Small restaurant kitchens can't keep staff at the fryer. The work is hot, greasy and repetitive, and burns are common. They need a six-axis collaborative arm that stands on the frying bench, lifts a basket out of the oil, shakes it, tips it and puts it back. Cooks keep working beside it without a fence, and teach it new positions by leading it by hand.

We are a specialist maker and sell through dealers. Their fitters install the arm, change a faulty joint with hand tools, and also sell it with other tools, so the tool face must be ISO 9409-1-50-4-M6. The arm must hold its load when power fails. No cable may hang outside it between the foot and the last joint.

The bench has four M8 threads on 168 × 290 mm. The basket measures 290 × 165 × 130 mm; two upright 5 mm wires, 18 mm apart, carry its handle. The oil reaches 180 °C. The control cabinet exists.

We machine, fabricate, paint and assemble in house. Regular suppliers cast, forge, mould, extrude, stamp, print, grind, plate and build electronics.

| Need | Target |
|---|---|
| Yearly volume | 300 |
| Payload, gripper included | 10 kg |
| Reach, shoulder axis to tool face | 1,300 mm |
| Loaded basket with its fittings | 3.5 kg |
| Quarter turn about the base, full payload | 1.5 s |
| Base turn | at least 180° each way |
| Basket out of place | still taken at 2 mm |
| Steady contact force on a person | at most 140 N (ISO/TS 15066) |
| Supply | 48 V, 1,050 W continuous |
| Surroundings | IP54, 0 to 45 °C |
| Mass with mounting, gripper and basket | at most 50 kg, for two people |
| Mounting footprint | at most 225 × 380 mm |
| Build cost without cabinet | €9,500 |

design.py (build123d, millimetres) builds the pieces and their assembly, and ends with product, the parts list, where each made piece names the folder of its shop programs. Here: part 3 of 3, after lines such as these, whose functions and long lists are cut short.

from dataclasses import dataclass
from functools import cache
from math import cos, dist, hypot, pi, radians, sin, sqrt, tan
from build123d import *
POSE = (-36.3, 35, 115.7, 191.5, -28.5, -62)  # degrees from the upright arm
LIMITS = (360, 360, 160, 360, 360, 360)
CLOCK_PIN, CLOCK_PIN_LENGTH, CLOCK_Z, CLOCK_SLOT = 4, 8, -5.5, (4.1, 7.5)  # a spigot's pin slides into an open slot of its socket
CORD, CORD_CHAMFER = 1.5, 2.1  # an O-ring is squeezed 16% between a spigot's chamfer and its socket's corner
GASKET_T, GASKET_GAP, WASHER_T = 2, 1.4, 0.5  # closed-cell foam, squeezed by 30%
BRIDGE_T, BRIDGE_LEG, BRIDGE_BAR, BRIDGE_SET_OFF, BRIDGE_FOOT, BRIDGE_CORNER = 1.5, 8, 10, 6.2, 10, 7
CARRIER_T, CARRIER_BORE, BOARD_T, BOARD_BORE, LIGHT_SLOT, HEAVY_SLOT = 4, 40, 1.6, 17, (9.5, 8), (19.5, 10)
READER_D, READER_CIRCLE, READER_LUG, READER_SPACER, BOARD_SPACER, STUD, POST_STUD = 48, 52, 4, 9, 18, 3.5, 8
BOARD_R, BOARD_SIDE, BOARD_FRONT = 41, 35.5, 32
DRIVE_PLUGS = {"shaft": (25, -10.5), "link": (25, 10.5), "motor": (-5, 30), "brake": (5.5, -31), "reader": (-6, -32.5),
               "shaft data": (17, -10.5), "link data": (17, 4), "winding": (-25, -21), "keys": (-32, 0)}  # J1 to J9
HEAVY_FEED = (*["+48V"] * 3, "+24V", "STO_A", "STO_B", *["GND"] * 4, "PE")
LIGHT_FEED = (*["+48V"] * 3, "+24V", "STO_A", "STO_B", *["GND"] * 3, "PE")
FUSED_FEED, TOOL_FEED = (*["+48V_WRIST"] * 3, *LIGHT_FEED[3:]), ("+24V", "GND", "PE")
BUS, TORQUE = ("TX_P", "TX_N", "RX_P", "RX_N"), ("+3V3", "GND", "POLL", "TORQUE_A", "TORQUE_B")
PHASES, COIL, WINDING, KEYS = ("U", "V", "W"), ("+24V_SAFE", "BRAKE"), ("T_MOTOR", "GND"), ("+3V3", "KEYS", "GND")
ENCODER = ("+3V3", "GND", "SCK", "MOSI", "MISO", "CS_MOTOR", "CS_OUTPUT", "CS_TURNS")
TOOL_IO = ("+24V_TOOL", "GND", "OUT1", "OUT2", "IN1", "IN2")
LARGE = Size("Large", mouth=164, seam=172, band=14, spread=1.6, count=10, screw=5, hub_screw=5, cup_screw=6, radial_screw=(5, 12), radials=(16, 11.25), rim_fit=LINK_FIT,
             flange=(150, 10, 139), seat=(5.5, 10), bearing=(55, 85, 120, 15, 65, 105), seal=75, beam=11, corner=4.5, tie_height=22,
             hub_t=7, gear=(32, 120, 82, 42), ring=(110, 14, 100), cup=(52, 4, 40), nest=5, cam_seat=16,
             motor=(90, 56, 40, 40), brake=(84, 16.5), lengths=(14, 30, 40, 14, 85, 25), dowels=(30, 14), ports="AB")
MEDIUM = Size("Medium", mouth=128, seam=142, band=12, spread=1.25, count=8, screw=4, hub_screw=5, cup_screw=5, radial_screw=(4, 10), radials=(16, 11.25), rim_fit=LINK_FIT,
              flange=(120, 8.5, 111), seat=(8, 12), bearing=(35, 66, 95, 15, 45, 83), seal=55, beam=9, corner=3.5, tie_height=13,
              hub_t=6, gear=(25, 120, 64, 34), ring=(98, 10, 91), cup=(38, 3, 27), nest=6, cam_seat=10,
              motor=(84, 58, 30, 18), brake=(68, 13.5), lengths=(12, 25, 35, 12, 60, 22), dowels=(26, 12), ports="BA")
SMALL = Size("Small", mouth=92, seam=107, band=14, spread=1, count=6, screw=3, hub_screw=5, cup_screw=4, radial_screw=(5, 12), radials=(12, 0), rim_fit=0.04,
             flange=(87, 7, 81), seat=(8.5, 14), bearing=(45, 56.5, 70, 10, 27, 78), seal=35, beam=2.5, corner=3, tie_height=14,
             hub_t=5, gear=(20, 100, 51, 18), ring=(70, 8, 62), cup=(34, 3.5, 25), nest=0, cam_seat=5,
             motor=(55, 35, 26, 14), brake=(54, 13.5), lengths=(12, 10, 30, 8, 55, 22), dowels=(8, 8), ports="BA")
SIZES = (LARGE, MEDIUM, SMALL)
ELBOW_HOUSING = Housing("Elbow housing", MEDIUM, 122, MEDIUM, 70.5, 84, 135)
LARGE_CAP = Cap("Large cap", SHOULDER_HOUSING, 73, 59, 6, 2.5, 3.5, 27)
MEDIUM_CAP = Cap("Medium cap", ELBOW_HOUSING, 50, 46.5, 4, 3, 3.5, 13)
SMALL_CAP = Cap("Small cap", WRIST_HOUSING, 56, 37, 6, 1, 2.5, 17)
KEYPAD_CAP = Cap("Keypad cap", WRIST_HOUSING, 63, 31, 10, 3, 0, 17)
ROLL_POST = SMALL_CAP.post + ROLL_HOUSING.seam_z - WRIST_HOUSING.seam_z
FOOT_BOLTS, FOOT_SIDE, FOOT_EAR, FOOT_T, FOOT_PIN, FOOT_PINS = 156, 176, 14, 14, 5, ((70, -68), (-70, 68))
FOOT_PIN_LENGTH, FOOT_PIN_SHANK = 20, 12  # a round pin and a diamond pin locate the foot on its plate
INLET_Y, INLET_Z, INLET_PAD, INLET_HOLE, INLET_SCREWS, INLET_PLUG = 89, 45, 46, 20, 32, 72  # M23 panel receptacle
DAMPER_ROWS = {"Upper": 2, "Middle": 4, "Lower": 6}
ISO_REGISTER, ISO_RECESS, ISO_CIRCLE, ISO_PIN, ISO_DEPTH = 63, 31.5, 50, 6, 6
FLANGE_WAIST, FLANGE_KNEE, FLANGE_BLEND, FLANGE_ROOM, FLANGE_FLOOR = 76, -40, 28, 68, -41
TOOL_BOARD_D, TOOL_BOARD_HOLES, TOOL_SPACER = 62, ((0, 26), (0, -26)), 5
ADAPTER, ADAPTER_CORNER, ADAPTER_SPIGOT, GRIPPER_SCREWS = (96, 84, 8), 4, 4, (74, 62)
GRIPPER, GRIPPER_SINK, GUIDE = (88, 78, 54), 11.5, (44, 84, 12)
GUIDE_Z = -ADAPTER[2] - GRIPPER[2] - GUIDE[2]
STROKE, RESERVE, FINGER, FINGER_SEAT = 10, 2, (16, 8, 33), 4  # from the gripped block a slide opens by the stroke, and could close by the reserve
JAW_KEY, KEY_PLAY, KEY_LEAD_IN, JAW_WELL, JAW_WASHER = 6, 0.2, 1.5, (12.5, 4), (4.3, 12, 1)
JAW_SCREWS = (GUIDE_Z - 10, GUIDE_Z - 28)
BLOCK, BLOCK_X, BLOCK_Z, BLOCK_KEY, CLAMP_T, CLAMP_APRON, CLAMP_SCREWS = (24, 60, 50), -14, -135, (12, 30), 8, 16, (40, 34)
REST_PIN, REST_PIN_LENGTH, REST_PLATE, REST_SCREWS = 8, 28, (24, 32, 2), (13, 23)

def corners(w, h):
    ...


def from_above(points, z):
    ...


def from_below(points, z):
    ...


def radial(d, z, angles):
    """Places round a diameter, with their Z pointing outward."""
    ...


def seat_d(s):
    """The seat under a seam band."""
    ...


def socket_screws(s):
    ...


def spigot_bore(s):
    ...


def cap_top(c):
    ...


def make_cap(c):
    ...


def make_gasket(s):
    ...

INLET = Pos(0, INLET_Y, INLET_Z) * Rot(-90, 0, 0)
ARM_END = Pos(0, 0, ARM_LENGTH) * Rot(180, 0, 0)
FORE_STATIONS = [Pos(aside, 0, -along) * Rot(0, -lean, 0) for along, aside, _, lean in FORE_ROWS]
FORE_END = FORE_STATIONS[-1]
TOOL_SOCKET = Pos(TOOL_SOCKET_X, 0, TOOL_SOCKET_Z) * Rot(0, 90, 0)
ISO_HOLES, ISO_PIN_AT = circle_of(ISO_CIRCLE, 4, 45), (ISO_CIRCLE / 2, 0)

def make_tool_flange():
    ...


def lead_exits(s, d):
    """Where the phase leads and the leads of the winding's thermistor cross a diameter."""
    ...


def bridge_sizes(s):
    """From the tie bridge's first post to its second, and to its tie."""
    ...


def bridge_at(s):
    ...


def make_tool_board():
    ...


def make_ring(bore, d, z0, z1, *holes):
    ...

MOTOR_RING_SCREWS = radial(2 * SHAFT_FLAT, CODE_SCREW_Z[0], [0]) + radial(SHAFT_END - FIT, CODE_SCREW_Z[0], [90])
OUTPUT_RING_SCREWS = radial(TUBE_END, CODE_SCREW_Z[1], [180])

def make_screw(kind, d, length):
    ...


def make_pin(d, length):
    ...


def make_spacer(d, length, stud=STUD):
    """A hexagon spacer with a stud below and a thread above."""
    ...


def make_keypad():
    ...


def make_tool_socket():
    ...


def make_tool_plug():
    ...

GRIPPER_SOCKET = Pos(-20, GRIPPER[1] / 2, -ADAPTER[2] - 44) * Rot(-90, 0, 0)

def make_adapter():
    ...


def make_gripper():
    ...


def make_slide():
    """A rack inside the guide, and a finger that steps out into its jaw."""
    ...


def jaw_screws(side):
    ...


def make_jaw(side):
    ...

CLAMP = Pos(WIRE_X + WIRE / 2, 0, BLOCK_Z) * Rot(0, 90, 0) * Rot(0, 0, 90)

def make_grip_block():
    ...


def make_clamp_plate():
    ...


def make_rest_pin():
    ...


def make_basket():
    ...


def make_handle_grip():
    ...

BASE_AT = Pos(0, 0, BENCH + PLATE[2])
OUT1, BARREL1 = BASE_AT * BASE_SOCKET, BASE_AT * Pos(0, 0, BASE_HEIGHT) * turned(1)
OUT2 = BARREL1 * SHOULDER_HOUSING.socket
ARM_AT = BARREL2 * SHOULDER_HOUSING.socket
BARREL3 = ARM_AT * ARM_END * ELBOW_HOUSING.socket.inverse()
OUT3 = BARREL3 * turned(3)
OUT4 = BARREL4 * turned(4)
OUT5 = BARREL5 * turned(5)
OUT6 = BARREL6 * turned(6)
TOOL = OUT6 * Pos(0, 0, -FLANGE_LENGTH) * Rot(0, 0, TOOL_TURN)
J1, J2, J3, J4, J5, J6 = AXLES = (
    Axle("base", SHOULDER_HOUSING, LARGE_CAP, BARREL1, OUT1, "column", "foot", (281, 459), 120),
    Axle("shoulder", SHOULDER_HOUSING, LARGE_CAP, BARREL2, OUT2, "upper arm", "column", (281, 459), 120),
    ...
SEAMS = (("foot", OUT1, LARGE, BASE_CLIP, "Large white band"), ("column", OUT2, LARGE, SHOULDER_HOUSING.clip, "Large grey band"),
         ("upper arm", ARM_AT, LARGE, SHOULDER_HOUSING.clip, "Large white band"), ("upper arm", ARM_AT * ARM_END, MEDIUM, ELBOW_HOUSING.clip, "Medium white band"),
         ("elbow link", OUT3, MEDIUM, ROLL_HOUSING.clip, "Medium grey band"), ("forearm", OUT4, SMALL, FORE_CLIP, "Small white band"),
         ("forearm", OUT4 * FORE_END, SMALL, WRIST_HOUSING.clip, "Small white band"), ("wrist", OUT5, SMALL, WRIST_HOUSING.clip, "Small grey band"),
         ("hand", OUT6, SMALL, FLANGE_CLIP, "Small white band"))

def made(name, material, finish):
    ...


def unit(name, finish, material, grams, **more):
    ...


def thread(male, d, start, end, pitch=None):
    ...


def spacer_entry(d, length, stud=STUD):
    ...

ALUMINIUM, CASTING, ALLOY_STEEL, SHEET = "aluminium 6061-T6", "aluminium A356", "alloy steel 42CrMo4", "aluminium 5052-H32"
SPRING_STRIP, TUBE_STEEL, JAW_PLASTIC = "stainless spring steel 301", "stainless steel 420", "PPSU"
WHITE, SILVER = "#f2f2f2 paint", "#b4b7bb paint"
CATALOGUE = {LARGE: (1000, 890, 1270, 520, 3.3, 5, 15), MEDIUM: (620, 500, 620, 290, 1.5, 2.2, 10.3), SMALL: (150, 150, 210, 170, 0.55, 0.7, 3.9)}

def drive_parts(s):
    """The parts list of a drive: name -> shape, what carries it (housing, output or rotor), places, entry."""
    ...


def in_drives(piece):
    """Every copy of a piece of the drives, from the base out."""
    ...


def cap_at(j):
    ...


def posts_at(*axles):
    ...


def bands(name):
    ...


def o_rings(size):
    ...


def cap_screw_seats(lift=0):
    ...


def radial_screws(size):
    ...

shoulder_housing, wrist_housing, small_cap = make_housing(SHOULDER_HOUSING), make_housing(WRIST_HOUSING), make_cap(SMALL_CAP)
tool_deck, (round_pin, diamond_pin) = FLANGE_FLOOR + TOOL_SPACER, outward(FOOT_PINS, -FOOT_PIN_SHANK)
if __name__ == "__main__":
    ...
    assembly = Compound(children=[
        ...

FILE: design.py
        *in_drives("Small sensor foil"),  # Small sensor foil
        *in_drives("Small sensor board"),  # Small sensor board
        *in_drives("Small race ring"),  # Small race ring
        *in_drives("Small mounting flange"),  # Small mounting flange
        *in_drives("Small output hub"),  # Small output hub
        *in_drives("Small cable tube"),  # Small cable tube
        *in_drives("Small gear case"),  # Small gear case
        *in_drives("Small motor housing"),  # Small motor housing
        *in_drives("Small end plate"),  # Small end plate
        *in_drives("Small motor shaft"),  # Small motor shaft
        *in_drives("Small carrier"),  # Small carrier
        *in_drives("Small tie bridge"),  # Small tie bridge
        *in_drives("Small drive board"),  # Small drive board
        *in_drives("Small inner race"),  # Small inner race
        *in_drives("Small outer race"),  # Small outer race
        *in_drives("Small lip seal"),  # Small lip seal
        *in_drives("Small rim seal"),  # Small rim seal
        *in_drives("Small cable liner"),  # Small cable liner
        *in_drives("Small friction shim"),  # Small friction shim
        *in_drives("Small race shim"),  # Small race shim
        *in_drives("Small flexspline"),  # Small flexspline
        *in_drives("Small circular spline"),  # Small circular spline
        *in_drives("Small wave generator"),  # Small wave generator
        *in_drives("Small stator"),  # Small stator
        *in_drives("Small rotor"),  # Small rotor
        *in_drives("Small brake"),  # Small brake
        *in_drives("Small brake disc"),  # Small brake disc
        *in_drives("Small flange screw"),  # Small flange screw
        *in_drives("Small bearing screw"),  # Small bearing screw
        *in_drives("Small sensor screw"),  # Small sensor screw
        *in_drives("Small cup screw"),  # Small cup screw
        *in_drives("Small motor screw"),  # Small motor screw
        *in_drives("Small brake screw"),  # Small brake screw
        *in_drives("Small inner dowel"),  # Small inner dowel
        *in_drives("Small ring dowel"),  # Small ring dowel
        *in_drives("Sensor board screw"),  # Sensor board screw
        *in_drives("Motor ring screw"),  # Motor ring screw
        *in_drives("Output ring screw"),  # Output ring screw
        *in_drives("Thin post shim"),  # Thin post shim
        *in_drives("Thick post shim"),  # Thick post shim
        *in_drives("Tube seal"),  # Tube seal
        *in_drives("Reader screw"),  # Reader screw
        *in_drives("Ball bearing inner"),  # Ball bearing inner
        *in_drives("Ball bearing outer"),  # Ball bearing outer
        *in_drives("Wave spring"),  # Wave spring
        *in_drives("Tube bearing inner"),  # Tube bearing inner
        *in_drives("Tube bearing outer"),  # Tube bearing outer
        *in_drives("Lead grommet"),  # Lead grommet
        *in_drives("Motor code ring"),  # Motor code ring
        *in_drives("Output code ring"),  # Output code ring
        *in_drives("Strain gauge"),  # Strain gauge
        *in_drives("Reader spacer"),  # Reader spacer
        *in_drives("Board spacer"),  # Board spacer
        *in_drives("Reader board"),  # Reader board
        *in_drives("Reader dowel"),  # Reader dowel
        *o_rings(LARGE),  # Large seam ring
        *o_rings(MEDIUM),  # Medium seam ring
        *o_rings(SMALL),  # Small seam ring
        *radial_screws(LARGE),  # Large radial screw
        *radial_screws(MEDIUM),  # Medium radial screw
        *radial_screws(SMALL),  # Small radial screw
        *[at * radial(seat_d(s) - 2 * CLOCK_PIN_LENGTH - 1, CLOCK_Z, [s.pin_angle])[0] * make_pin(CLOCK_PIN, CLOCK_PIN_LENGTH) for _, at, s, _, _ in SEAMS],  # Clocking pin
        *bands("Large white band"),  # Large white band
        *bands("Large grey band"),  # Large grey band
        *bands("Medium white band"),  # Medium white band
        *bands("Medium grey band"),  # Medium grey band
        *bands("Small white band"),  # Small white band
        *bands("Small grey band"),  # Small grey band
        *[at * radial(s.mouth, s.band_z, [clip])[0] * make_screw("ISO7380", 2.5, 4) for _, at, s, clip, _ in SEAMS],  # Band screw
        *[at * make_spacer(3, LARGE_CAP.post, POST_STUD) for at in posts_at(J1, J2)],  # Large cap post
        *[at * make_spacer(3, MEDIUM_CAP.post, POST_STUD) for at in posts_at(J3)],  # Medium cap post
        *[at * make_spacer(3, ROLL_POST, POST_STUD) for at in posts_at(J4)],  # Roll cap post
        *[at * make_spacer(3, SMALL_CAP.post, POST_STUD) for at in posts_at(J5, J6)],  # Small cap post
        *[j.frame * j.housing.rim * make_gasket(LARGE) for j in (J1, J2)],  # Large gasket
        BARREL3 * ELBOW_HOUSING.rim * make_gasket(MEDIUM),  # Medium gasket-1
        *[j.frame * j.housing.rim * make_gasket(SMALL) for j in (J4, J5, J6)],  # Small gasket
        *[cap_at(j) * make_cap(LARGE_CAP) for j in (J1, J2)],  # Large cap
        cap_at(J3) * make_cap(MEDIUM_CAP),  # Medium cap-1
        *[cap_at(j) * small_cap for j in (J4, J5)],  # Small cap
        cap_at(J6) * make_cap(KEYPAD_CAP),  # Keypad cap-1
        cap_at(J6) * cap_top(KEYPAD_CAP) * make_keypad(),  # Keypad-1
        *[at * make_ring(3, 5.6, 0, WASHER_T) for at in cap_screw_seats()],  # Cap washer
        *[at * make_screw("ISO4762", 3, 8) for at in cap_screw_seats(WASHER_T)],  # Cap screw
        OUT6 * make_tool_flange(),  # Tool flange-1
        *[OUT6 * at * make_spacer(2.5, TOOL_SPACER) for at in from_above(TOOL_BOARD_HOLES, FLANGE_FLOOR)],  # Tool spacer
        OUT6 * Pos(0, 0, tool_deck) * make_tool_board(),  # Tool board-1
        *[OUT6 * at * make_screw("ISO7380", 2.5, 5) for at in from_above(TOOL_BOARD_HOLES, tool_deck + BOARD_T)],  # Tool board screw
        OUT6 * TOOL_SOCKET * make_tool_socket(),  # Tool socket-1
        *[at * make_tool_plug() for at in (OUT6 * TOOL_SOCKET, TOOL * GRIPPER_SOCKET)],  # Tool plug
        TOOL * make_adapter(),  # Adapter plate-1
        TOOL * Pos(0, ISO_CIRCLE / 2, -7) * make_pin(ISO_PIN, 12),  # Adapter pin-1
        *[TOOL * at * make_screw("ISO10642", 6, 16) for at in from_below(ISO_HOLES, -ADAPTER[2])],  # Adapter screw
        TOOL * make_gripper(),  # Gripper-1
        *[TOOL * at * make_screw("ISO4762", 5, 50) for at in from_below(corners(*GRIPPER_SCREWS), GRIPPER_SINK - ADAPTER[2] - GRIPPER[2])],  # Gripper screw
        TOOL * make_slide(),  # Right slide-1
        TOOL * Rot(0, 0, 180) * make_slide(),  # Left slide-1
        TOOL * make_jaw(1),  # Right jaw-1
        TOOL * make_jaw(-1),  # Left jaw-1
        *[TOOL * at * make_ring(*JAW_WASHER[:2], 0, JAW_WASHER[2]) for side in (1, -1) for at in jaw_screws(side)],  # Jaw washer
        *[TOOL * at * Pos(0, 0, JAW_WASHER[2]) * make_screw("ISO4762", 4, 16) for side in (1, -1) for at in jaw_screws(side)],  # Jaw screw
        TOOL * make_grip_block(),  # Grip block-1
        TOOL * CLAMP * make_clamp_plate(),  # Clamp plate-1
        *[TOOL * CLAMP * at * make_screw("ISO4762", 5, 16) for at in from_above(corners(*CLAMP_SCREWS), CLAMP_T)],  # Clamp screw
        TOOL * CLAMP * Pos(0, 0, CLAMP_T) * make_rest_pin(),  # Rest pin-1
        *[TOOL * CLAMP * at * make_screw("ISO7380", 3, 8) for at in from_above(corners(*REST_SCREWS), CLAMP_T + REST_PLATE[2])],  # Rest screw
        TOOL * make_basket(),  # Basket-1
        TOOL * make_handle_grip(),  # Basket grip-1
    ])

    # ------------------------------------------------------------ names of the copies
    def numbered(piece, count, before=0):
        return [f"{piece}-{before + k + 1}" for k in range(count)]

    def of(j, piece):
        """The copies of a piece in one axle's drive."""
        piece = piece if piece in drive_parts(j.size) else f"{j.size.name} {piece}"
        count = len(drive_parts(j.size)[piece][2]) if piece in drive_parts(j.size) else 0
        return numbered(piece, count, count * sum(piece in drive_parts(other.size) for other in AXLES[:AXLES.index(j)]))

    def one(j, piece):
        return of(j, piece)[0]

    def seam_copies(k):
        """Clocking pin, radial screws, band and band screw of a seam."""
        _, _, s, _, band = SEAMS[k]
        return (f"Clocking pin-{k + 1}", numbered(f"{s.name} radial screw", s.radials[0], s.radials[0] * sum(seam[2] is s for seam in SEAMS[:k])),
                f"{band}-{1 + sum(seam[4] == band for seam in SEAMS[:k])}", f"Band screw-{k + 1}")

    def seam_ring(k):
        s = SEAMS[k][2]
        return f"{s.name} seam ring-{1 + sum(seam[2] is s for seam in SEAMS[:k])}"

    def cover_copies(j):
        """Posts, gasket, cap, washers and screws of an axle's cover."""
        k = AXLES.index(j)
        post = "Roll cap post" if j is J4 else f"{j.size.name} cap post"
        return (numbered(post, 4, 4 * sum(other.housing is j.housing for other in AXLES[:k])),
                f"{j.size.name} gasket-{1 + sum(other.size is j.size for other in AXLES[:k])}",
                f"{j.cap.name}-{1 + sum(other.cap is j.cap for other in AXLES[:k])}", numbered("Cap washer", 4, 4 * k), numbered("Cap screw", 4, 4 * k))

    def point(frame, x=0, y=0, z=0):
        return list((frame * Pos(x, y, z)).position)

    def way(frame, x=0, y=0, z=1):
        return list(((frame * Pos(x, y, z)).position - frame.position).normalized())

    # ------------------------------------------------------------ pieces
    gripper_name = f"rack and pinion servo gripper, 24 V, 2 x {STROKE + RESERVE} mm, 400 N, NPN inputs, with holding brake"
    basket_name = "fry basket 290 x 165 x 130 with coated handle"
    pieces = {
        **{name: entry for s in SIZES for name, (_, _, _, entry) in drive_parts(s).items()},
        **{name: made(name, CASTING, WHITE) for name in ("Shoulder housing", "Elbow housing", "Roll housing", "Wrist housing", "Upper arm", "Forearm")},
        **{name: made(name, ALUMINIUM, "aluminium") for name in ("Mounting plate", "Tool flange", "Adapter plate", "Grip block", "Clamp plate")},
        **{c.name: made(c.name, "PC-ABS", "#f2f2f2 plastic") for c in (LARGE_CAP, MEDIUM_CAP, SMALL_CAP, KEYPAD_CAP)},
        **{f"{s.name} gasket": made(f"{s.name} gasket", "foam", "light grey rubber") for s in SIZES},  # closed-cell silicone
        **{f"{s.name} seam ring": {"bought": f"ORING {s.spigot - 2 * CORD:g}x{CORD}", "material": "rubber FKM"} for s in SIZES},
        **{f"{s.name} {colour} band": {**made(f"{s.name} band", SPRING_STRIP, finish), "flexible": True} for s in SIZES for colour, finish in (("white", WHITE), ("grey", "#8d9094 paint"))},
        **{f"{s.name} radial screw": {"bought": "ISO10642 M{}x{}".format(*s.radial_screw)} for s in SIZES},
        **{f"{name} cap post": spacer_entry(3, length, POST_STUD) for name, length in (("Large", LARGE_CAP.post), ("Medium", MEDIUM_CAP.post), ("Roll", ROLL_POST), ("Small", SMALL_CAP.post))},
        **{name: made(name, JAW_PLASTIC, "#ddd0ae plastic") for name in ("Right jaw", "Left jaw")},
        **{name: {"bought": size, "material": "stainless steel 304", "finish": "stainless steel"} for name, size in {
            "Foot bolt": "ISO4762 M8x25", "Foot pin": "ISO2338 5x20", "Cover screw": "ISO7380 M3x6", "Socket screw": "ISO7380 M3x8", "Clocking pin": "ISO2338 4x8",
            "Band screw": "ISO7380 M2.5x4", "Cap screw": "ISO4762 M3x8", "Tool board screw": "ISO7380 M2.5x5", "Adapter pin": "ISO2338 6x12",
            "Adapter screw": "ISO10642 M6x16", "Gripper screw": "ISO4762 M5x50", "Jaw screw": "ISO4762 M4x16", "Clamp screw": "ISO4762 M5x16",
            "Rest screw": "ISO7380 M3x8"}.items()},
        "Foot diamond pin": unit(f"diamond locating pin {FOOT_PIN} x {FOOT_PIN_LENGTH}, shank {FOOT_PIN_SHANK} long, ground m6", "stainless steel", "stainless steel 304", 2.8),
        "Rest pin": unit(f"flanged locating pin {REST_PIN} x {REST_PIN_LENGTH}", "stainless steel", "stainless steel 304", 26),
        "Cap washer": unit(f"nylon sealing washer 3 x 5.6 x {WASHER_T}, captive on its screw", "white plastic", "PA6", 0.01),
        "Jaw washer": unit("large washer ISO 7093 {} x {} x {}".format(*JAW_WASHER), "stainless steel", "stainless steel 304", 0.8),
        "Bench bolt": {"bought": "ISO4762 M8x25", "hosted": True},
        "Base": made("Base", CASTING, SILVER),
        "Base cover": made("Base cover", SHEET, "aluminium"),
        "Tool board": made("Tool board", "FR4", "green plastic"),
        "Tool spacer": spacer_entry(2.5, TOOL_SPACER),
        **{f"{name} damper": made(f"{name} damper", "foam", "dark grey rubber") for name in DAMPER_ROWS},  # closed-cell polyethylene
        "Base socket": unit("M23 panel receptacle shell with flange gasket, IP67", "nickel", "brass", 60, threads=[thread(True, 23, (0, 0, 20), (0, 0, 5), 1)]),
        "Socket insert": unit("M23 contact insert, 17 crimp pins of 9 A, 125 V, its earth pin sprung to the shell", "black plastic", "PA6", 12),
        "Base plug": unit("M23 cable plug, 17 pins, IP67", "nickel", "brass", 130, threads=[thread(False, 23, (0, 0, 7), (0, 0, 20), 1)]),
        "Tool socket": unit("M8 panel socket, 8 pins, with leads", "nickel", "brass", 6,
                            threads=[thread(True, 8, (0, 0, 0), (0, 0, -7), 1), thread(True, 8, (0, 0, 10), (0, 0, 3), 1)]),
        "Tool plug": unit("M8 moulded cable plug, 8 pins", "black plastic", "TPU", 7, threads=[thread(False, 8, (0, 0, 4), (0, 0, 10), 1)]),
        "Keypad": unit("sealed self-adhesive keypad, 5 keys on a resistor ladder, with leads", "#e2e2e0 plastic", "PET", 5),
        "Gripper": unit(gripper_name, "black paint", "aluminium", 880, threads=[thread(True, 8, point(GRIPPER_SOCKET, z=10), point(GRIPPER_SOCKET), 1)]),
        **dict.fromkeys(("Right slide", "Left slide"), unit(gripper_name, "steel", "steel", 95, threads=[
            thread(False, 4, (0, BLOCK[1] / 2 + FINGER_SEAT, z), (0, BLOCK[1] / 2 - FINGER[1], z)) for z in JAW_SCREWS])),
        "Basket": unit(basket_name, "stainless steel", "stainless steel 304", 560, prop=True),
        "Basket grip": unit(basket_name, "#d01f2e plastic", "PVC", 90, prop=True),
    }

    # ------------------------------------------------------------ bodies, joins and joints
    basket = ["Basket-1", "Basket grip-1", "Grip block-1", "Clamp plate-1", "Rest pin-1", *numbered("Clamp screw", 4), *numbered("Rest screw", 4)]
    dampers, foot_pins = [f"{name} damper-1" for name in DAMPER_ROWS], ["Foot pin-1", "Foot diamond pin-1"]
    bodies = {
        "foot": ["Mounting plate-1", "Base-1"], "column": ["Shoulder housing-1"], "upper arm": ["Shoulder housing-2", "Upper arm-1", "Elbow housing-1"],
        "elbow link": ["Roll housing-1"], "forearm": ["Forearm-1", *dampers, "Wrist housing-1"], "wrist": ["Wrist housing-2", "Keypad-1"],
        "hand": ["Tool flange-1", "Tool board-1", *numbered("Tool spacer", 2), *numbered("Tool board screw", 2), "Tool socket-1", *numbered("Tool plug", 2),
                 "Adapter plate-1", "Adapter pin-1", *numbered("Adapter screw", 4), "Gripper-1", *numbered("Gripper screw", 4),
                 *basket],  # the basket is only gripped, by its keyed block, and is free once the jaws open
        "right jaw": ["Right slide-1", "Right jaw-1", *numbered("Jaw washer", 2), *numbered("Jaw screw", 2)],
        "left jaw": ["Left slide-1", "Left jaw-1", *numbered("Jaw washer", 2, 2), *numbered("Jaw screw", 2, 2)],
        **{f"{j.name} rotor": [] for j in AXLES}}
    for k, seam in enumerate(SEAMS):
        pin, screws, band, clip = seam_copies(k)
        bodies[seam[0]] += [seam_ring(k), pin, *screws, band, clip]
    housings = dict(zip((j.name for j in AXLES), ("Shoulder housing-1", "Shoulder housing-2", "Elbow housing-1", "Roll housing-1", "Wrist housing-1", "Wrist housing-2")))
    joins = [*[[pin, "Mounting plate-1", "press"] for pin in foot_pins], ["Adapter pin-1", "Adapter plate-1", "press"],
             ["Keypad-1", "Keypad cap-1", "glue"], ["Socket insert-1", "Base socket-1", "snap"], *[[damper, "Forearm-1", "press"] for damper in dampers]]
    sensors = [one(j, "torque sensor") for j in AXLES]
    spigots = [*sensors[:2], "Upper arm-1", "Upper arm-1", *sensors[2:4], "Forearm-1", *sensors[4:]]
    joins += [[seam_copies(k)[0], spigot, "press"] for k, spigot in enumerate(spigots)]
    joints, couples, drives = [], [], []
    for j, angle, limit in zip(AXLES, POSE, LIMITS):
        for piece, (_, on, _, _) in drive_parts(j.size).items():
            bodies[{"housing": j.link, "output": j.out_link, "rotor": f"{j.name} rotor"}[on]] += of(j, piece)
        posts, gasket, cap, washers, cap_screws = cover_copies(j)
        bodies[j.link] += [*posts, gasket, cap, *washers, *cap_screws]
        joins += [[one(j, a), one(j, b), how] for a, b, how in (
            ("lip seal", "mounting flange", "press"), ("cable tube", "output hub", "glue"), ("sensor foil", "torque sensor", "glue"),
            ("stator", "motor housing", "glue"), ("rotor", "motor shaft", "glue"), ("Ball bearing outer", "motor housing", "glue"),
            ("cable liner", "cable tube", "glue"), ("wave generator", "motor shaft", "press"), ("Tube seal", "wave generator", "press"),
            ("Tube bearing outer", "Motor code ring", "glue"))]
        joins.append([one(j, "rim seal"), housings[j.name], "press"])
        for piece, seat, how in (("Ball bearing inner", "motor shaft", "press"), ("outer dowel", "mounting flange", "press"),
                                 ("inner dowel", "output hub" if j.size.thin else "torque sensor", "press"), ("Reader dowel", "carrier", "press"),
                                 ("ring dowel", "gear case", "press"), ("Lead grommet", "motor housing", "press"),
                                 ("Strain gauge", "torque sensor", "glue"), ("Strain gauge", "sensor board", "solder")):
            joins += [[copy, one(j, seat), how] for copy in of(j, piece)]
        housing_moves = j in (J1, J2)
        parent, child = (j.out_link, j.link) if housing_moves else (j.link, j.out_link)
        joints += [{"name": j.name, "type": "hinge", "on": parent, "moves": child, "at": point(j.frame, z=j.size.race_z + j.size.bearing[3] / 2),
                    "axis": way(j.frame), "range": [-limit - angle, limit - angle]},  # on the bench the controller keeps the arm off its plate and off itself
                   {"name": f"{j.name} motor", "type": "hinge", "on": j.link, "moves": f"{j.name} rotor", "at": point(j.frame, z=j.size.stack_z), "axis": way(j.frame)}]
        couples.append({"follows": f"{j.name} motor", "drive": j.name, "ratio": j.size.gear[1] * (1 if housing_moves else -1),
                        "between": [one(j, "wave generator"), one(j, "flexspline")], "unit": True})
        drives.append({"joint": j.name, "by": [one(j, "stator"), one(j, "rotor")], "rated": j.torque[0], "peak": j.torque[1], "speed": j.speed, "brake": True})
    joints += [{"name": name, "type": "slide", "on": "hand", "moves": body, "at": point(TOOL, z=GUIDE_Z + 7), "axis": way(TOOL, 0, side, 0), "range": [0, STROKE]}
               for name, body, side in (("grip", "right jaw", 1), ("grip left", "left jaw", -1))]
    couples.append({"follows": "grip left", "drive": "grip", "ratio": 1, "between": ["Left slide-1", "Right slide-1"], "unit": True})
    drives.append({"joint": "grip", "by": ["Gripper-1", "Right slide-1"], "rated": 400, "peak": 400, "speed": 50, "brake": True})

    # ------------------------------------------------------------ order of assembly
    def put(copies, frame=None, travel=0):
        """A step; the copies come from that far along the frame's Z."""
        step = {"put": [copies] if isinstance(copies, str) else copies}
        return {**step, "from": way(frame, z=travel), "travel": abs(travel)} if travel else step

    def group(name, steps, frame, travel):
        return [{"group": name, "steps": steps}, put(f"@{name}", frame, travel)]

    def pin_steps(spigot):
        return [put(seam_copies(k)[0], SEAMS[k][1] * radial(0, 0, [SEAMS[k][2].pin_angle])[0], 15) for k, copy in enumerate(spigots) if copy == spigot]

    def joint_steps(j):
        """A drive is built up from its flange, goes into its housing from the output end, and takes its boards from the cap's end."""
        s, at, part = j.size, j.frame, lambda piece, travel=0: put(of(j, piece), j.frame, travel)
        (front_in, back_in), (front_out, back_out) = of(j, "Ball bearing inner"), of(j, "Ball bearing outer")
        sensor_shim, *hub_shims = of(j, "race shim")
        shaft = [part("motor shaft"), part("rotor", -70), put([front_in, front_out], at, -40), put([back_in, back_out], at, 45)]
        motor = [part("motor housing"), part("stator", 60), *[put(copy, at * place, 10) for copy, place in zip(of(j, "Lead grommet"), lead_exits(s, s.ring[0]))],
                 *group(f"{j.name} shaft", shaft, at, 80), part("Wave spring", 40), part("end plate", 50), part("wave generator", -25), part("Tube seal", -10)]
        rings = [part("Output code ring"), put(one(j, "Output ring screw"), j.out * OUTPUT_RING_SCREWS[0], 15),
                 put([one(j, "Tube bearing inner"), one(j, "Tube bearing outer")], at, -10), part("Motor code ring", -15)]
        hub = [part("output hub"), *[part("inner dowel", -15)] * s.thin, part("cable tube", 25), part("cable liner", 160)]
        cartridge = [part("mounting flange"), part("lip seal", -15), part("race ring" if s.thin else "outer dowel", 15), put([one(j, "outer race"), one(j, "inner race")], at, 30),
                     *group(f"{j.name} case", [part("gear case"), part("ring dowel", 15)], at, 25), part("bearing screw", -40),
                     *[put(shim, at, 70) for shim in hub_shims], *group(f"{j.name} hub", hub, at, 70),
                     part("friction shim", 150), part("flexspline", 150), part("cup screw", 160), part("circular spline", 120),
                     *group(f"{j.name} motor", motor, at, 120), part("motor screw", 130), put([one(j, "brake"), one(j, "brake disc")], at, 80),
                     *group(f"{j.name} code rings", rings, at, 70), *[put(copy, j.out * tip, 15) for copy, tip in zip(of(j, "Motor ring screw"), MOTOR_RING_SCREWS)]]
        sensor = [part("torque sensor"), *[part("inner dowel", 15)] * (not s.thin), *pin_steps(one(j, "torque sensor")), part("Strain gauge", -15),
                  part("sensor board", -10), part("Sensor board screw", -10), part("sensor foil", 40)]
        return [put(housings[j.name]), *group(f"{j.name} cartridge", cartridge, at, -190), part("flange screw", -40), part("rim seal", -15),
                put(sensor_shim, at, -20), *group(f"{j.name} sensor", sensor, at, -40), part("sensor screw", -55),
                *group(f"{j.name} carrier", [part("carrier"), part("Reader dowel", 15)], at, 70), part("brake screw", 80),
                part("Reader spacer", 70), part("Reader board", 70), part("Reader screw", 70),
                part("Board spacer", 70), part("drive board", 60), part("tie bridge", 50), part("Thin post shim", 50), part("Thick post shim", 50), put(cover_copies(j)[0], at, 50)]

    def ring_step(k):
        """The O-ring is laid in the first three sockets, and greased onto the spigot at the others."""
        return put(seam_ring(k), SEAMS[k][1], 25 if k < 3 else -25)

    def seam_steps(k):
        _, at, s, angle, _ = SEAMS[k]
        _, screws, band, clip = seam_copies(k)
        side = at * radial(s.mouth, 0, [angle])[0]
        return [*[put(screw, at * place, 18) for screw, place in zip(screws, socket_screws(s))],
                {"put": [band], "in_place": "opened"}, put(clip, side, 10)]

    def cap_steps(j):
        _, gasket, cap, washers, screws = cover_copies(j)
        lid = group("keypad cap", [put(cap), put("Keypad-1", j.frame, 10)], j.frame, 70) if j is J6 else [put(cap, j.frame, 90)]
        return [put(gasket, j.frame, 80), *lid, put(washers, j.frame, 45), put(screws, j.frame, 45)]

    def damper_step(copy, row):
        """A damper follows the forearm's bends from the wrist end."""
        stations = [(OUT4 * place).position for place in (*FORE_STATIONS[row:], FORE_END * Pos(0, 0, -60))]
        return {"put": [copy], "path": [list(b - a) for a, b in zip(stations, stations[1:])]}

    world, across = Pos(), TOOL * Rot(-90, 0, 0)
    order = [
        put("Mounting plate-1"), put(numbered("Bench bolt", 4), world, 45), put(foot_pins, world, 25),
        *group("foot", [put("Base-1"), put("Base socket-1", INLET, 25), put(numbered("Socket screw", 4), INLET, 30),
                        ring_step(0), *group("base joint", joint_steps(J1), OUT1, 30), *seam_steps(0), put("Socket insert-1", INLET, -35),
                        put("Base cover-1", world, -15), put(numbered("Cover screw", 4), world, -15)], world, 30),
        put(numbered("Foot bolt", 4), world, 40),
        ring_step(1), *group("shoulder joint", joint_steps(J2), OUT2, 30), *seam_steps(1),
        ring_step(2), *group("upper arm tube", [put("Upper arm-1"), *pin_steps("Upper arm-1")], ARM_AT, 30), *seam_steps(2),
        ring_step(3), *group("elbow joint", joint_steps(J3), ARM_AT, 30), *seam_steps(3),
        ring_step(4), *group("roll joint", joint_steps(J4), OUT3, -30), *seam_steps(4),
        ring_step(5), *group("forearm tube", [put("Forearm-1"), *pin_steps("Forearm-1")], OUT4, -30), *seam_steps(5), *map(damper_step, dampers, DAMPER_ROWS.values()),
        ring_step(6), *group("bend joint", joint_steps(J5), OUT4, -30), *seam_steps(6),
        ring_step(7), *group("tool joint", joint_steps(J6), OUT5, -30), *seam_steps(7),
        ring_step(8),
        *group("flange", [put("Tool flange-1"), put(numbered("Tool spacer", 2), OUT6, 50), put("Tool board-1", OUT6, 50), put(numbered("Tool board screw", 2), OUT6, 50),
                          put("Tool socket-1", OUT6 * TOOL_SOCKET, 15)], OUT6, -30), *seam_steps(8),
        *[step for j in AXLES for step in cap_steps(j)],
        *group("adapter", [put("Adapter plate-1"), put("Adapter pin-1", TOOL, 15)], TOOL, -15), put(numbered("Adapter screw", 4), TOOL, -25),
        put(["Gripper-1", "Right slide-1", "Left slide-1"], TOOL, -15), put(numbered("Gripper screw", 4), TOOL, -70),
        *group("basket", [put(basket[:2]), put("Grip block-1", TOOL * CLAMP, -15), put("Clamp plate-1", TOOL * CLAMP, 15),
                          put(numbered("Clamp screw", 4), TOOL * CLAMP, 22), put("Rest pin-1", TOOL * CLAMP, 15), put(numbered("Rest screw", 4), TOOL * CLAMP, 15)], TOOL, -30),
        put("Right jaw-1", across, 15), put(numbered("Jaw washer", 2), across, 15), put(numbered("Jaw screw", 2), across, 25),
        put("Left jaw-1", across, -15), put(numbered("Jaw washer", 2, 2), across, -15), put(numbered("Jaw screw", 2, 2), across, -25),
        put("Tool plug-1", OUT6 * TOOL_SOCKET, 15), put("Tool plug-2", TOOL * GRIPPER_SOCKET, 15), put("Base plug-1", INLET, 25)]

    # ------------------------------------------------------------ wiring; all but the gripper's two loops and the base's cable
    # +48V feeds only the motor bridges: the controller holds their sum to the 20 A of its slow fuse, and 30 A for seconds; the braking chopper is on the arm's side of the contactor.
    # The wrist's three motors take 11.7 A together and 19.5 A at their peak: three AWG20 wires a pole, which bear 21 A, behind a 16 A time-lag fuse on the elbow's board.
    # PE bonds the base by the socket's shell, and each housing by its board's posts.
    # +24V, fused at 2 A in the cabinet, feeds logic, encoders, gauges and keys through each board's 3.3 V converter, and the gripper through a 1 A fuse.
    # It stays on in a stop, and the cabinet buffers it until the brakes hold, so each reader board's memory keeps the count of its joint's turns.
    # STO_A (24 V, fused at 2 A) and STO_B are the stop button's two channels. STO_A alone feeds gate drivers and brakes, through a switch that STO_B holds on:
    # with either one open the bridges go dead and the brakes close, whatever the turning motors feed into +48V.
    # To free a person, a held key on the cabinet closes both channels from its battery with +48V off, and opens one brake at a time, the motor shorted as a damper.
    # The supplies run from board to board on J1 and J2, and real-time Ethernet on J6 and J7, in two twisted pairs with a transformer at each end.
    # The bus enters every board at port A and leaves at port B, so its order is the six axes and then the tool; each drive's control loop runs on the bus's SYNC0.
    # Each motor hangs on its board's three half bridges (J3, gates on +12V from STO_A), its thermistor on J8, its brake on a low-side switch (J4),
    # both encoders on J5, the torque sensor's two channels on J6 and the keypad on J9.
    def plug(board, ref, threaded=False):
        return {"board": board, "ref": ref, **({"fitted_in_place": True} if threaded else {})}

    def drive_plug(j, name, threaded=False):
        return plug(one(j, "drive board"), f"J{list(DRIVE_PLUGS).index(name) + 1}", threaded)

    def leads(copy, place, pitch):
        return {"on": copy, "by": "lead", "at": point(place), "out": way(place), "row": way(place, 0, 1, 0), "pitch": pitch}

    def over_plug(j, name, x, y, z):
        """A point near a plug of a drive board, z above the board."""
        return point(j.frame, j.size.plugs[name][0] + x, j.size.plugs[name][1] + y, j.size.board_z + z)

    def straight(nets, a, b, size, colours, amps, first=1):
        return [[net, f"{a}.{first + k}", f"{b}.{k + 1}", f"{size} PTFE {colour}", amps] for k, (net, colour) in enumerate(zip(nets, colours))]

    def feed_wires(nets, amps, fused=False):
        """The supply from one board to the next; the wires of +48V share its amps, and so do those of GND."""
        size = {HEAVY_FEED: "AWG18", LIGHT_FEED: "AWG20", TOOL_FEED: "AWG22"}[nets]
        kinds = {"+48V": (size, "red", amps), "GND": (size, "black", amps + 1.5), "PE": (size, "green-yellow", 0),
                 "+24V": ("AWG24", "orange", 1.5), "STO_A": ("AWG24", "yellow", 1.6), "STO_B": ("AWG24", "violet", 0.01)}
        return [[f"{FUSED_FEED[0]}>{net}" if fused and net == "+48V" else net, f"drive.{LIGHT_FEED.index(net) + 1 if nets is TOOL_FEED else k}", f"far.{k}",
                 "{} PTFE flex {}".format(*kinds[net]), round(kinds[net][2] / nets.count(net), 2)] for k, net in enumerate(nets, 1)]

    def data_wires(port="B", far_port="A"):
        return [[f"{port}_{BUS[k]}>{far_port}_{BUS[k ^ 2]}", f"data.{k + 1}", f"far data.{(k ^ 2) + 1}", f"AWG28 PTFE flex twisted pair {colour}", 0.02]
                for k, colour in enumerate(BUS_COLOURS)]

    def twisted(*via):
        return {"via": list(via), "cover": "twisted"}

    def down_to_neck(j, name):
        """From a link plug over the board's edge into the housing's neck."""
        s, x, y = j.size, max(BOARD_FRONT * j.size.spread, j.size.ring[0] / 2) + 6, 6 if name == "link" else -2
        over = over_plug(j, name, 6, -3, 25 if s is SMALL else 31) if name == "link" else point(j.frame, s.plugs["link"][0], 0, s.board_z + 17)
        return [over] if j is J4 else [over, point(j.frame, x, y, s.board_z + 4), point(j.frame, x + 1, y / 2, s.board_z - 12)]

    def to_link(j, hold, length, ends=("far", "far data")):
        """The two link plugs of a drive board, and the runs that reach them from a hold in the housing's neck."""
        return ({ends[0]: {**drive_plug(j, "link"), "keyed": "label"}, ends[1]: drive_plug(j, "link data")},
                [[hold, length, *down_to_neck(j, "link")[::-1], ends[0]], twisted(hold, length, *down_to_neck(j, "link data")[::-1], ends[1])])

    def through_joint(name, j, far, lead_on, wires, joined=None, **holds):
        """From a drive's board through its hollow shaft to the far end. Between the tie bridge and the sensor board the fine-stranded wires lie loose and twist."""
        s, cut = j.size, CUT[j.size]
        r = 3.3 if s is LARGE else 2.7
        top = j.frame * bridge_at(s) * Pos(bridge_sizes(s)[1], s.tie_height, BRIDGE_T + r)
        tie_z, crest = s.face_z - BOARD_T - r, s.tie_height + 14
        shaft = [*[point(j.frame, z=z) for z in (s.tube_end, s.stack_z, s.tube_z, 0)], point(j.out, 3, 0, s.face_z + 3), point(j.out, s.tie_x - 10, 0, tie_z - 1)]
        return {"name": name, "after": cover_copies(j)[0][-1],
                "ends": {"drive": drive_plug(j, "shaft", True), "data": drive_plug(j, "shaft data", True), "sensor": plug(one(j, "sensor board"), "J1"),
                         **{key: {**end, "after": joined} if joined else end for key, end in far.items()}},
                "holds": {"top": {"tie": one(j, "tie bridge"), "at": point(top), "along": way(j.frame)},
                          "tie": {"tie": one(j, "sensor board"), "at": point(j.out, s.tie_x, 0, tie_z), "along": way(j.out, 1, 0, 0)}, **holds},
                "runs": [["drive", cut["feed"], over_plug(j, "shaft", -12 * s.spread, 5 * s.spread, crest + 3), "top"],
                         twisted("data", cut["data"], over_plug(j, "shaft data", -8 * s.spread, 3 * s.spread, crest - 3), "top"),
                         ["top", cut["shaft"], *shaft, "tie"], *lead_on,
                         ["tie", cut["sensor"], point(j.out, s.tie_x + 8, 10, tie_z - 5), "sensor"]],
                "wires": wires + straight(TORQUE, "data", "sensor", "AWG30 flex", ("red", "black", "brown", "grey", "violet"), 0.02, len(BUS) + 1)}

    def joint_leads(j):
        """The leads of motor, thermistor, brake and encoders, which reach the board over its edge."""
        s, cut = j.size, CUT[j.size]
        side, (phases, thermistor) = BOARD_SIDE * s.spread + 4, (j.frame * place for place in lead_exits(s, s.motor[0] - 4))
        out = (s.ring[0] - s.motor[0]) / 2 + 6
        over_edge = ([over_plug(j, "motor", 0, 5, 23), point(j.frame, -3, side, s.board_z)] if s is SMALL else
                     [point(j.frame, s.plugs["motor"][0], side + 12, s.board_z - 4), point(j.frame, -3, side + 12, s.carrier_z)])
        rim = Vector(s.plugs["winding"]).normalized() * (BOARD_R * s.spread + 3)
        coil = j.frame * radial(s.brake[0], s.carrier_z - 4, [-75])[0]
        return [{"name": f"{j.name} {name}", "after": one(j, "drive board"), "ends": {"drive": drive_plug(j, name, name in ("motor", "winding")), name: end},
                 "runs": [["drive", cut[name], *run, name]], "wires": straight(nets, "drive", name, *wire)} for name, end, run, nets, wire in (
            ("motor", leads(one(j, "stator"), phases, 1.2 if s is SMALL else 1.6), [*over_edge, point(phases, z=out)],
             PHASES, ({LARGE: "AWG16", MEDIUM: "AWG18", SMALL: "AWG22"}[s], ("red", "white", "black"), CATALOGUE[s][-1])),
            ("winding", leads(one(j, "stator"), thermistor, 1), [over_plug(j, "winding", -3, -2, 12), point(j.frame, rim.X, rim.Y, s.board_z), point(thermistor, z=out)],
             WINDING, ("AWG30", ("white", "white"), 0.01)),
            ("brake", leads(one(j, "brake"), coil, 1.2), [over_plug(j, "brake", 0, -4, 15), point(j.frame, 8 * s.spread, -side, s.board_z)],
             COIL, ("AWG26", ("red", "blue"), 0.25)),
            ("reader", {**plug(one(j, "Reader board"), "J1"), "after": one(j, "Reader board")}, [over_plug(j, "reader", 0, -4, 14), point(j.frame, -4 * s.spread, -side, s.board_z)],
             ENCODER, ("AWG30", ("red", "black", "yellow", "green", "blue", "white", "grey", "violet"), 0.05)))]

    def taped(copy, frame, x, z):
        return {"by": "tape", "on": copy, "at": point(frame, x, 0, z), "along": way(frame)}

    # Free lengths: from the two plugs to the tie bridge, through the shaft, to the sensor board, and of the four leads
    CUT = {LARGE: dict(feed=70, data=60, shaft=263, sensor=85, motor=83, winding=98, brake=68, reader=65),
           MEDIUM: dict(feed=55, data=45, shaft=203, sensor=70, motor=69, winding=88, brake=63, reader=55),
           SMALL: dict(feed=50, data=40, shaft=179, sensor=55, motor=98, winding=83, brake=58, reader=45)}
    BUS_COLOURS, TOOL_COLOURS = ("yellow", "orange", "white", "blue"), ("brown", "blue", "white", "green", "yellow", "grey")
    inlet, tool_ends = BASE_AT * INLET, (OUT6 * TOOL_SOCKET, TOOL * GRIPPER_SOCKET)
    inlet_wires = [[net, a, f"far.{k}", *rest] for k, (net, a, _, *rest) in enumerate(feed_wires(HEAVY_FEED, 20) + data_wires("A", "B"), 1)]
    inlet_rear = {"on": "Base socket-1", "drawn": "Socket insert-1", "by": "M23 17", "amps": 9, "at": point(inlet), "out": way(inlet, z=-1), "row": way(world)}
    (shoulder, at_shoulder), (elbow, at_elbow) = to_link(J2, "root", 110, ("drive", "data")), to_link(J3, "tip", 92)
    wrist, at_wrist = to_link(J5, "tip", 80)
    fore_way, wrist_amps = [point(OUT4 * place) for place in FORE_STATIONS], CATALOGUE[SMALL][-1]
    damped = {name.lower(): {"by": copy, "at": fore_way[row], "along": way(OUT4 * FORE_STATIONS[row]), "after": copy} for copy, (name, row) in zip(dampers, DAMPER_ROWS.items())}
    base_loop = [point(BASE_AT, *p) for p in ((14, 62, 76), (28, 46, 60), (14, 36, 48), (0, 54, INLET_Z))]
    harnesses = [
        {"name": "Robot cable",
         "ends": {"base": {"on": "Base socket-1", "drawn": "Base plug-1", "by": "M23 17", "amps": 9, "at": point(inlet, z=INLET_PLUG), "out": way(inlet)},
                  "cabinet": {"by": "open", "at": point(inlet, 0, 95, INLET_PLUG + 100), "out": way(world)}},
         "runs": [["base", 160, "cabinet"]],
         "cables": [{"kind": "15x1 screened cable", "d": 12, "from": "base", "to": "cabinet",  # the four data cores are a screened quad
                     "cores": [[net, str(k), str(k), kind.split()[-1] + " 0.14 mm2" * (k > len(HEAVY_FEED)), amps]
                               for k, (net, (*_, kind, amps)) in enumerate(zip(HEAVY_FEED + BUS, inlet_wires), 1)]}]},
        through_joint("Base", J1, {"far": inlet_rear}, [["tie", 140, *base_loop, "far"]], inlet_wires, "Socket insert-1"),
        through_joint("Shoulder", J2, *to_link(J1, "tie", 105), feed_wires(HEAVY_FEED, 20) + data_wires("A", "B"), "@shoulder joint"),
        {"name": "Upper arm", "after": "@upper arm tube", "ends": {**shoulder, **{key: {**end, "after": "@elbow joint"} for key, end in elbow.items()}},
         "holds": {"root": taped("Upper arm-1", ARM_AT, spigot_bore(LARGE) / 2 - 3.7, -7), "tip": taped("Upper arm-1", ARM_AT * ARM_END, spigot_bore(MEDIUM) / 2 - 3.7, -6)},
         "runs": [*at_shoulder, {"via": ["root", 458, *[point(ARM_AT, x, 0, z) for x, z in ((50, 40), (33, 110), (28, 220), (35, 350))], "tip"], "cover": "braid"}, *at_elbow],
         "wires": feed_wires(HEAVY_FEED, 19) + data_wires()},
        through_joint("Elbow", J3, *to_link(J4, "tie", 75), feed_wires(LIGHT_FEED, 3 * wrist_amps, True) + data_wires(), "@roll joint"),
        through_joint("Forearm", J4, wrist,
                      [{"via": ["tie", 112, point(OUT4, SMALL.tie_x + 7, 0, -28), point(OUT4, 10, 0, -65), "upper", 128, "middle", 128, "lower", 118, "tip"], "cover": "braid"}, *at_wrist],
                      feed_wires(LIGHT_FEED, 2 * wrist_amps) + data_wires(), "@bend joint", **damped,
                      tip={**taped("Forearm-1", OUT4 * FORE_END, spigot_bore(SMALL) / 2 - 2.8, -5), "after": dampers[-1]}),
        through_joint("Wrist", J5, *to_link(J6, "tie", 75), feed_wires(LIGHT_FEED, wrist_amps) + data_wires(), "@tool joint"),
        through_joint("Flange", J6, {"far": plug("Tool board-1", "J1"), "far data": plug("Tool board-1", "J3")},
                      [["tie", 95, point(OUT6, 28, 14, -20), point(OUT6, 5, 26, -22), point(OUT6, -12, 12, -19), "far"],
                       twisted("tie", 95, point(OUT6, 28, -14, -20), point(OUT6, 5, -26, -22), point(OUT6, -12, -12, -19), "far data")],
                      feed_wires(TOOL_FEED, 0) + data_wires()),
        *[harness for j in AXLES for harness in joint_leads(j)],
        {"name": "Keypad", "after": one(J6, "drive board"),
         "ends": {"drive": drive_plug(J6, "keys"), "keys": leads("Keypad-1", cap_at(J6) * cap_top(KEYPAD_CAP) * Rot(180, 0, 0), 1)},
         "runs": [["drive", 100, over_plug(J6, "keys", 6, -14, 24), over_plug(J6, "keys", 18, 10, 30), "keys"]],
         "wires": straight(KEYS, "drive", "keys", "AWG28", ("red", "white", "black"), 0.01)},
        {"name": "Tool socket", "after": "Tool socket-1",
         "ends": {"board": plug("Tool board-1", "J2", True), "socket": leads("Tool socket-1", tool_ends[0] * Pos(0, 0, -7) * Rot(180, 0, 0), 1)},
         "runs": [["board", 30, "socket"]], "wires": straight(TOOL_IO, "board", "socket", "AWG26", TOOL_COLOURS, 0.6)},
        {"name": "Gripper",
         "ends": {name: {"on": copy, "drawn": f"Tool plug-{k + 1}", "by": "M8 8", "at": point(tool_ends[k], z=30), "out": way(tool_ends[k])}
                  for k, (name, copy) in enumerate((("flange", "Tool socket-1"), ("gripper", "Gripper-1")))},
         "runs": [["flange", 290, *[point(TOOL, *p) for p in ((15, 120, 25), (50, 140, -15), (45, 125, -60), (0, 105, -60))], "gripper"]],
         "cables": [{"kind": "6x0.14 cable", "d": 4.5, "from": "flange", "to": "gripper",
                     "cores": [[net, str(k + 1), str(k + 1), colour, 0.6] for k, (net, colour) in enumerate(zip(TOOL_IO, TOOL_COLOURS))]}]},
        {"name": "Jaw sensor",
         "ends": {name: {"on": "Gripper-1", "by": "lead", "at": point(TOOL, 15, y, z), "out": way(across)}
                  for name, y, z in (("control", GRIPPER[1] / 2, -20), ("sensor", GUIDE[1] / 2, GUIDE_Z + 6))},
         "runs": [["control", 190, *[point(TOOL, *p) for p in ((35, 80, -30), (70, 95, -50), (55, 70, -70))], "sensor"]],
         "wires": [["JAW", "control.1", "sensor.1", "AWG24 white", 0.01], ["GND", "control.2", "sensor.2", "AWG24 white", 0.01]]}]

    product = {
        "name": "Six-axis collaborative arm with fry basket gripper", "yearly": 300,
        "pieces": pieces, "bodies": bodies, "joins": joins, "joints": joints, "couples": couples, "drives": drives, "order": order, "harnesses": harnesses,
        "tools": [{"on": "Tool flange-1", "at": point(TOOL), "payload_kg": 10}],
        "stands": False, "mounted": ["Mounting plate-1", *numbered("Bench bolt", 4)], "part_of": "frying bench",
        "spec": {"grams": 39500,  # arm 33.5 kg; plate, gripper and basket estimated at 6 kg
                 "volts": 48, "watts": 1050, "ip": 54, "mates": [["Tool flange-1", "PCD 50"]]},
        "show": [{"move": {"shoulder": -14, "elbow": -14, "wrist bend": -28}, "seconds": 1.3},
                 {"move": {"elbow": -19, "wrist bend": -24}, "seconds": 0.25}, {"move": {"elbow": -14, "wrist bend": -32}, "seconds": 0.25},
                 {"move": {"elbow": -19, "wrist bend": -24}, "seconds": 0.25}, {"move": {"elbow": -14, "wrist bend": -28}, "seconds": 0.25},
                 {"move": {"base": -70, "shoulder": -12, "elbow": -32, "wrist bend": -44, "tool roll": 60}, "seconds": 1.5},
                 {"move": {"forearm roll": -45, "wrist bend": -20}, "seconds": 0.8}, {"move": {"forearm roll": 0, "wrist bend": -44}, "seconds": 0.6},
                 {"move": {"base": 0, "shoulder": -14, "elbow": -14, "wrist bend": -28, "tool roll": 0}, "seconds": 1.2},
                 {"move": {"shoulder": 0, "elbow": 0, "wrist bend": 0}, "seconds": 1}, {"move": {"grip": STROKE}, "seconds": 0.4}],
    }
